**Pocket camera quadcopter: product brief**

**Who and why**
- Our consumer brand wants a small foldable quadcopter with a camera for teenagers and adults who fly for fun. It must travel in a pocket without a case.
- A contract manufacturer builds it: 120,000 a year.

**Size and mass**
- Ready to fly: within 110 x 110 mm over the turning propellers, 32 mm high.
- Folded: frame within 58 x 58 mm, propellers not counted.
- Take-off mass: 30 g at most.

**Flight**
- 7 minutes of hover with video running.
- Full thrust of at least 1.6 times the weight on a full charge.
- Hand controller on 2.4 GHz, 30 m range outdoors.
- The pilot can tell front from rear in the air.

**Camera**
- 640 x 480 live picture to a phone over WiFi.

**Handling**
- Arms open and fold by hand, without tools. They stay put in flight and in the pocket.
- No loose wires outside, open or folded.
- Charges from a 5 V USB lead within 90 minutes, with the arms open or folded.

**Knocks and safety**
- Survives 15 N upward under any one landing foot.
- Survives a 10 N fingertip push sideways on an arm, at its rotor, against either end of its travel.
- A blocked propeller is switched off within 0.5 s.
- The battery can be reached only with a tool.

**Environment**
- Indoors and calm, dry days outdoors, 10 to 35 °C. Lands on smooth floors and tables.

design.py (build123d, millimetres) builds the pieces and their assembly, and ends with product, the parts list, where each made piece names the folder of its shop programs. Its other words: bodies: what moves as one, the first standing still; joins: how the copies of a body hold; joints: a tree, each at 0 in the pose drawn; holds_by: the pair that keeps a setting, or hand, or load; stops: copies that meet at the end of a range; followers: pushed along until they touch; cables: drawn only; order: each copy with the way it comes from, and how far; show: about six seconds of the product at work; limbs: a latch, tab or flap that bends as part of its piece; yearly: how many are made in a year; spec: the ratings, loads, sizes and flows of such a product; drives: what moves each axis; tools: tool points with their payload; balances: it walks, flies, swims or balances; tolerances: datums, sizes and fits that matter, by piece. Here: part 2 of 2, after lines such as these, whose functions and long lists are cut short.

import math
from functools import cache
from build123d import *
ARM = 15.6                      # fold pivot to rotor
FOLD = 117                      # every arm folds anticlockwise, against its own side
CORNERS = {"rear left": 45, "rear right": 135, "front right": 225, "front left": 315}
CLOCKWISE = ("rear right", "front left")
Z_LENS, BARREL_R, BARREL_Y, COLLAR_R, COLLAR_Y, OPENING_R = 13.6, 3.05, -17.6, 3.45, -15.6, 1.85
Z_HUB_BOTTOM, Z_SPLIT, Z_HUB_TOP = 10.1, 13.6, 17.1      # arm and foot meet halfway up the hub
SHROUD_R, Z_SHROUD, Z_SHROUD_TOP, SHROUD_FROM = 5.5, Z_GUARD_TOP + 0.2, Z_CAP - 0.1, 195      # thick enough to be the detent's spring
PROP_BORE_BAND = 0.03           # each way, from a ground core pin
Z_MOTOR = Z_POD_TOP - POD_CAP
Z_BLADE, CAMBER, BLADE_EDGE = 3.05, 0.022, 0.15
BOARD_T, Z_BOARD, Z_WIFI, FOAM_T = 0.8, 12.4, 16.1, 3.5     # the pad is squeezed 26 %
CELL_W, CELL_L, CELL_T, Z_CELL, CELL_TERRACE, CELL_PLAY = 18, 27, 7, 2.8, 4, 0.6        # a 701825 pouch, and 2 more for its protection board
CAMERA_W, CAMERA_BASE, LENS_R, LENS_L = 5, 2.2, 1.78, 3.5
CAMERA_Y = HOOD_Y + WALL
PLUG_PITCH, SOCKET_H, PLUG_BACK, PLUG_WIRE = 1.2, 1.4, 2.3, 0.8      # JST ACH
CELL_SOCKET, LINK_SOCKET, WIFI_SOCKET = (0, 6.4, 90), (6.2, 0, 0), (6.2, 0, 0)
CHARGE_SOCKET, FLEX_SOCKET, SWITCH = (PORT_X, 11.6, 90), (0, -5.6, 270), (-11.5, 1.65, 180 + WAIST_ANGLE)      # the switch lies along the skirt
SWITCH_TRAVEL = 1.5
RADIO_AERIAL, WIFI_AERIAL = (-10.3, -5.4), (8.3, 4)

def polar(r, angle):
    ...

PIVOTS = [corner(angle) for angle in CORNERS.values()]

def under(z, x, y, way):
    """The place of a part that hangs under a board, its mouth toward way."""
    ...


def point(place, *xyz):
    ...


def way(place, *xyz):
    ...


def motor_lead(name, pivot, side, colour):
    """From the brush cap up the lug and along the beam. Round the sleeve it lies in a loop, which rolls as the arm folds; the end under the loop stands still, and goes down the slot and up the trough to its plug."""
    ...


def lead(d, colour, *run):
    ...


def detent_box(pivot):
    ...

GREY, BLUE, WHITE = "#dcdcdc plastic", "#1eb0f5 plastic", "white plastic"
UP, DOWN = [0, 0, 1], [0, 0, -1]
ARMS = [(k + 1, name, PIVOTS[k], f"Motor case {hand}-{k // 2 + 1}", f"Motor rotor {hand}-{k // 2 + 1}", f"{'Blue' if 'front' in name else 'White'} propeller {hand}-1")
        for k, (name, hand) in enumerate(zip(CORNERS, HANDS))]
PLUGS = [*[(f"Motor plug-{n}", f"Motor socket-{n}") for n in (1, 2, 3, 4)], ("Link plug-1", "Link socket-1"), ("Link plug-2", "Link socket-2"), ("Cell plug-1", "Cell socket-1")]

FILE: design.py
UNDER_FLIGHT_BOARD = [*[f"Motor socket-{n}" for n in (1, 2, 3, 4)], "Link socket-1", "Cell socket-1"]
Z_FLEX = Z_WIFI - 0.5

product = {
    "name": "Pocket folding camera quadcopter",
    "yearly": 120000,
    "pieces": {
        "Upper shell": {"folder": "upper_shell", "material": "ABS", "finish": GREY},
        "Lower shell": {"folder": "lower_shell", "material": "ABS", "finish": GREY},
        "Pivot ring": {"folder": "pivot_ring", "material": "ABS", "finish": BLUE},
        "Arm": {"folder": "arm", "material": "ABS", "finish": GREY},
        "Foot": {"folder": "foot", "material": "ABS", "finish": GREY},
        "White propeller CW": {"folder": "propeller_cw", "material": "PP", "finish": WHITE},
        "Blue propeller CW": {"folder": "propeller_cw", "material": "PP", "finish": BLUE},
        "White propeller CCW": {"folder": "propeller_ccw", "material": "PP", "finish": WHITE},
        "Blue propeller CCW": {"folder": "propeller_ccw", "material": "PP", "finish": BLUE},
        "Flight board": {"folder": "flight_board", "material": "FR4", "finish": "green plastic"},
        "WiFi board": {"folder": "wifi_board", "material": "FR4", "finish": "green plastic"},
        "Foam pad": {"folder": "foam_pad", "material": "foam", "finish": "black foam"},
        "Motor case CW": {"bought": "coreless DC motor 0615, 3.7 V 0.95 A, clockwise", "material": "steel", "finish": "nickel", "grams": 1.5},
        "Motor rotor CW": {"bought": "coreless DC motor 0615, 3.7 V 0.95 A, clockwise", "material": "steel", "finish": "steel", "grams": 0.3},
        "Motor case CCW": {"bought": "coreless DC motor 0615, 3.7 V 0.95 A, anticlockwise", "material": "steel", "finish": "nickel", "grams": 1.5},
        "Motor rotor CCW": {"bought": "coreless DC motor 0615, 3.7 V 0.95 A, anticlockwise", "material": "steel", "finish": "steel", "grams": 0.3},
        "Cell": {"bought": "lithium polymer cell 701825, 3.7 V 220 mAh 25C, with 6 A protection board, 27 long in all", "material": "aluminium", "finish": "aluminium", "grams": 6},
        "Camera": {"bought": "camera module GC032A, 640 x 480, 2.7 to 3.0 V, 8-bit parallel, on 17-way flex", "material": "plastic", "finish": "#404040 plastic", "grams": 0.15},
        "Motor socket": {"bought": "socket JST ACH BM02B, 2 ways 2 A", "material": "plastic", "finish": "ivory plastic", "grams": 0.03},
        "Motor plug": {"bought": "plug JST ACHR-02V, 2 ways 2 A", "material": "plastic", "finish": WHITE, "grams": 0.02},
        "Link socket": {"bought": "socket JST ACH BM03B, 3 ways 2 A", "material": "plastic", "finish": "ivory plastic", "grams": 0.04},
        "Link plug": {"bought": "plug JST ACHR-03V, 3 ways 2 A", "material": "plastic", "finish": WHITE, "grams": 0.03},
        "Cell socket": {"bought": "socket JST ACH BM04B, 4 ways 2 A each", "material": "plastic", "finish": "ivory plastic", "grams": 0.05},
        "Cell plug": {"bought": "plug JST ACHR-04V, 4 ways 2 A each", "material": "plastic", "finish": WHITE, "grams": 0.04},
        "Charge socket": {"bought": "socket Molex PicoBlade 53048-0210, 2 ways 1 A", "material": "plastic", "finish": "ivory plastic", "grams": 0.09},
        "Flex socket": {"bought": "flex socket Hirose FH26-17S, 17 ways", "material": "plastic", "finish": "black plastic", "grams": 0.03},
        "Switch body": {"bought": "slide switch MSK12C02, 2.5 mm knob, 12 V 50 mA", "material": "steel", "finish": "nickel", "grams": 0.06},
        "Switch slider": {"bought": "slide switch MSK12C02, 2.5 mm knob, 12 V 50 mA", "material": "plastic", "finish": WHITE, "grams": 0.01},
        "Screw": {"bought": "TAPPING 1.4x7"},
        "Short screw": {"bought": "TAPPING 1.4x4"},
    },
    "bodies": {
        "body": ["Upper shell-1", "Lower shell-1"],
        **{f"arm {name}": [f"Arm-{n}", f"Foot-{n}", case] for n, name, _, case, _, _ in ARMS},
        **{f"rotor {name}": [rotor, propeller] for _, name, _, _, rotor, propeller in ARMS},
        "slider": ["Switch slider-1"],
    },
    "joins": [
        *[[f"Pivot ring-{n}", "Upper shell-1", "glue"] for n, *_ in ARMS],
        *[[case, f"Arm-{n}", "press"] for n, _, _, case, _, _ in ARMS],
        *[[f"Foot-{n}", f"Arm-{n}", "snap"] for n, *_ in ARMS],
        *[[propeller, rotor, "press"] for *_, rotor, propeller in ARMS],
        ["Camera-1", "Upper shell-1", "glue"],
        ["Foam pad-1", "Flight board-1", "glue"], ["Cell-1", "Foam pad-1", "glue"],      # the pad is self-adhesive on both faces
        *[[part, "Flight board-1", "solder"] for part in [*UNDER_FLIGHT_BOARD, "Charge socket-1", "Switch body-1"]],
        *[[part, "WiFi board-1", "solder"] for part in ["Link socket-2", "Flex socket-1"]],
        *[[plug, socket, "press"] for plug, socket in PLUGS],       # held by their contacts and a small lock
    ],
    "joints": [
        *[{"name": f"fold {name}", "type": "hinge", "on": "body", "moves": f"arm {name}", "at": point(pivot, 0, 0, Z_SPLIT), "axis": UP, "range": [0, FOLD], "holds_by": ["Upper shell-1", f"Arm-{n}"]}
          for n, name, pivot, *_ in ARMS],
        *[{"name": f"rotor {name}", "type": "hinge", "on": f"arm {name}", "moves": f"rotor {name}", "at": point(pivot, ARM, 0, Z_MOTOR), "axis": DOWN if name in CLOCKWISE else UP} for _, name, pivot, *_ in ARMS],
        {"name": "power", "type": "slide", "on": "body", "moves": "slider", "at": [SWITCH[0], SWITCH[1], Z_BOARD - 0.7], "axis": way(under(0, *SWITCH), 1, 0, 0), "range": [0, SWITCH_TRAVEL],
         "holds_by": ["Switch body-1", "Switch slider-1"]},
    ],
    # Each shroud bends along its whole length, not about one line
    "limbs": [{"name": f"detent {name}", "of": "Upper shell-1", "box": detent_box(pivot), "at": point(pivot, *polar(SHROUD_R - 0.42, 247), (Z_SHROUD + Z_SHROUD_TOP) / 2), "axis": DOWN, "range": [0, 6.5]} for _, name, pivot, *_ in ARMS],
    "followers": [{"joint": f"detent {name}", "between": ["Upper shell-1", f"Arm-{n}"], "toward": -1} for n, name, *_ in ARMS],
    "stops": [
        *[{"joint": f"fold {name}", "at": at, "between": [f"Foot-{n}", shell]} for n, name, *_ in ARMS for at, shell in ((0, "Lower shell-1"), (FOLD, "Upper shell-1"))],
        *[{"joint": "power", "at": at, "between": ["Switch slider-1", "Switch body-1"]} for at in (0, SWITCH_TRAVEL)],
    ],
    # Direct drive, 0.68 N mm an ampere and 1.7 ohms. Hover takes 0.34 N mm at 19,000 rpm, and 1.6 A from the cell
    "drives": [{"joint": f"rotor {name}", "by": [case, rotor], "rated": 0.0004, "peak": 0.0007, "speed": 156000} for _, name, _, case, rotor, _ in ARMS],
    "tools": [{"on": "Camera-1", "at": [0, BARREL_Y, Z_LENS], "payload_kg": 0}],
    "balances": True,
    # VBAT  3.7 V, 4 A at most: the cell, by two pairs of leads to J6; charger U5 feeds it 0.28 A, for about an hour, from the 5 V of the USB lead, at socket J7; D7 is lit until it is full
    # VM    3.7 V, 4 A: VBAT through Q5, which the slide switch SW1 turns on; switching off cuts motors, logic and camera. Full throttle on a nearly spent cell leaves 2.95 V
    # +2V8  2.8 V, 40 mA: U4 on the flight board, for controller U1, six-axis sensor U2, radio U3 and the lamps
    # The WiFi board takes about 0.13 A of VM by the link lead, which also carries the phone's commands. Its JPEG and WiFi chip U1 runs straight from VM, down to 2.7 V
    # +2V8  2.8 V, 35 mA: U2 on the WiFi board, for U1's ports, its flash U3 and the camera, by its flex
    # Motors, 0.95 A each: Q1 to Q4 with diodes D1 to D4, sockets J1 to J4, one pair of leads through each pivot; no brakes, no encoders
    # A motor's plus lead, red or white, goes to pin 1 (VM); its minus lead, blue or black, to pin 2 (the switch)
    # Shunts R14 to R17 give the controller each motor's current. A blocked rotor draws all of VM / 1.7 ohms in every pulse; after 0.3 s of that it stops all four
    "cables": [
        *[motor_lead(name, pivot, side, colour) for _, name, pivot, *_ in ARMS for side, colour in zip((-1, 1), ("red", "blue") if name in CLOCKWISE else ("white", "black"))],
        # The cell's leads are long enough to stand the cell on its end while it is plugged in
        *[lead(0.6, colour, ((side * 7.2, y, Z_CELL + 4.5), UP), ((side * (x + 2.9), y, 9.8), (-side, 0, 0.45)), ((side * x, CELL_SOCKET[1] + PLUG_BACK, Z_BOARD - PLUG_WIRE), (0, -1, 0)))
          for side, colour in ((-1, "red"), (1, "black")) for x, y in ((1.5 * PLUG_PITCH, 12.2), (0.5 * PLUG_PITCH, 13.1))],
        # The link lead and the camera's flex each keep 2 mm of slack, for plugging
        *[lead(0.4, colour, ((WIFI_SOCKET[0] + PLUG_BACK, y, Z_WIFI - PLUG_WIRE), (1, 0, 0)), ((9.3, y, Z_WIFI - PLUG_WIRE), (1, 0, 0)), ((10.55, y, 14.05), DOWN), ((10.85, y, 13.25), (1, 0, -1.2)),
               ((11.15, y, 12.45), DOWN), ((9.9, y, 11.2), (-1, 0, 0)), ((LINK_SOCKET[0] + PLUG_BACK, y, Z_BOARD - PLUG_WIRE), (-1, 0, 0))) for y, colour in ((PLUG_PITCH, "red"), (0, "yellow"), (-PLUG_PITCH, "black"))],
        lead(0.15, "orange", ((0, CAMERA_Y + CAMERA_BASE, Z_FLEX), (0, 1, 0)), ((0, -10.7, 14.7), DOWN), ((0, -9.8, 13.7), (0, 1, 0)), ((0, -8.9, 14.7), UP), ((0, -8, Z_FLEX), (0, 1, 0)), ((0, FLEX_SOCKET[1], Z_FLEX), (0, 1, 0))),
        # Two quarter-wave aerials, 30 mm each, preformed and tacked with glue: the radio's along the nose, the WiFi's under the rear deck
        lead(0.5, "grey", ((*RADIO_AERIAL, Z_BOARD + BOARD_T), UP), ((-10.4, -7, 16.9), (0, -1, 0.3)), ((-8.2, -9.7, 17.1), (1, 0, 0)), ((0, -9.5, 16.9), (1, 0, 0)), ((8.2, -9.9, 17.1), (1, 0, 0)), ((12, -11, 17.1), (1, -0.5, 0))),
        lead(0.5, "grey", ((*WIFI_AERIAL, Z_WIFI + BOARD_T), UP), ((9.6, 5.8, 18.6), (0.3, 1, 0)), ((9.9, 8.4, 18.6), (0, 1, 0)), ((7.7, 10.5, 18.4), (-1, 0, 0)), ((0, 10.5, 18.4), (-1, 0, 0)), ((-11, 10.5, 18.4), (-1, 0, 0))),
    ],
    # Built on the upper shell's back, in a nest
    "order": [
        {"put": ["Upper shell-1"]},
        {"put": [f"Pivot ring-{n}" for n, *_ in ARMS], "from": UP, "travel": 6},
        {"put": ["Camera-1"], "path": [[0, 4, 0], [0, 0, -12]]},
        {"group": "WiFi unit", "steps": [{"put": ["WiFi board-1"]}, {"put": ["Link socket-2", "Flex socket-1"], "from": DOWN, "travel": 5}]},
        {"put": ["@WiFi unit"], "from": DOWN, "travel": 12},
        {"put": ["Short screw-1", "Short screw-2"], "from": DOWN, "travel": 12},
        {"put": ["Link plug-2"], "from": DOWN, "travel": 10},
        # As each foot comes on, the motor's plug drops through the open seat in its hub; the sleeve then fills that seat, and keeps the leads in their slot
        *[step for n, name, _, case, rotor, _ in ARMS for step in (
            {"group": f"arm {name}", "steps": [{"put": [f"Arm-{n}"]}, {"put": [case, rotor], "from": DOWN, "travel": 17}, {"put": [f"Foot-{n}"], "from": DOWN, "travel": 11}]},
            {"put": [f"@arm {name}"], "from": DOWN, "travel": 20})],
        {"group": "flight unit", "steps": [
            {"put": ["Flight board-1"]},
            {"put": ["Charge socket-1"], "from": UP, "travel": 6},
            {"put": [*UNDER_FLIGHT_BOARD, "Foam pad-1"], "from": DOWN, "travel": 5},
            {"put": ["Switch body-1", "Switch slider-1"], "from": DOWN, "travel": 5}]},
        {"put": ["@flight unit"], "from": DOWN, "travel": 12},
        {"put": [*[f"Motor plug-{n}" for n, *_ in ARMS], "Link plug-1"], "from": DOWN, "travel": 6},
        {"put": ["Cell plug-1"], "from": DOWN, "travel": 6},
        {"put": ["Cell-1"], "from": DOWN, "travel": 12},      # the nest's gauge places it on its pad, which holds it while the tray goes over it
        {"put": ["Lower shell-1"], "from": DOWN, "travel": 15},
        {"put": [f"Screw-{n}" for n in range(1, 7)], "from": DOWN, "travel": 12},
        {"put": [propeller for *_, propeller in ARMS], "from": UP, "travel": 8},
    ],
    "show": [
        {"move": {f"fold {name}": FOLD for name in CORNERS}, "seconds": 1.3},
        {"move": {f"fold {name}": 0 for name in CORNERS}, "seconds": 1.3},
        {"move": {"power": SWITCH_TRAVEL}, "seconds": 0.4},
        {"light": True, "seconds": 0.3},
        {"move": {f"rotor {name}": 3600 for name in CORNERS}, "seconds": 3, "steady": True},
    ],
    # Its bore alone holds and drives a propeller
    "tolerances": {propeller.removesuffix("-1"): {"features": [{"at": [0, 0, Z_BLADE], "size": [-PROP_BORE_BAND, PROP_BORE_BAND]}]} for *_, propeller in ARMS},
    "spec": {"size": [None, None, 29], "grams": 25, "volts": 3.7, "watts": 6, "run_hours": 0.12,
             # A knock under one foot, and a fingertip on a pod against the arm's stops
             "loads": [{"on": "Foot-1", "newtons": 15, "way": UP, "at": point(PIVOTS[0], ARM, 0, 0)}, {"joint": "fold rear left", "newtons": 10}]},
}
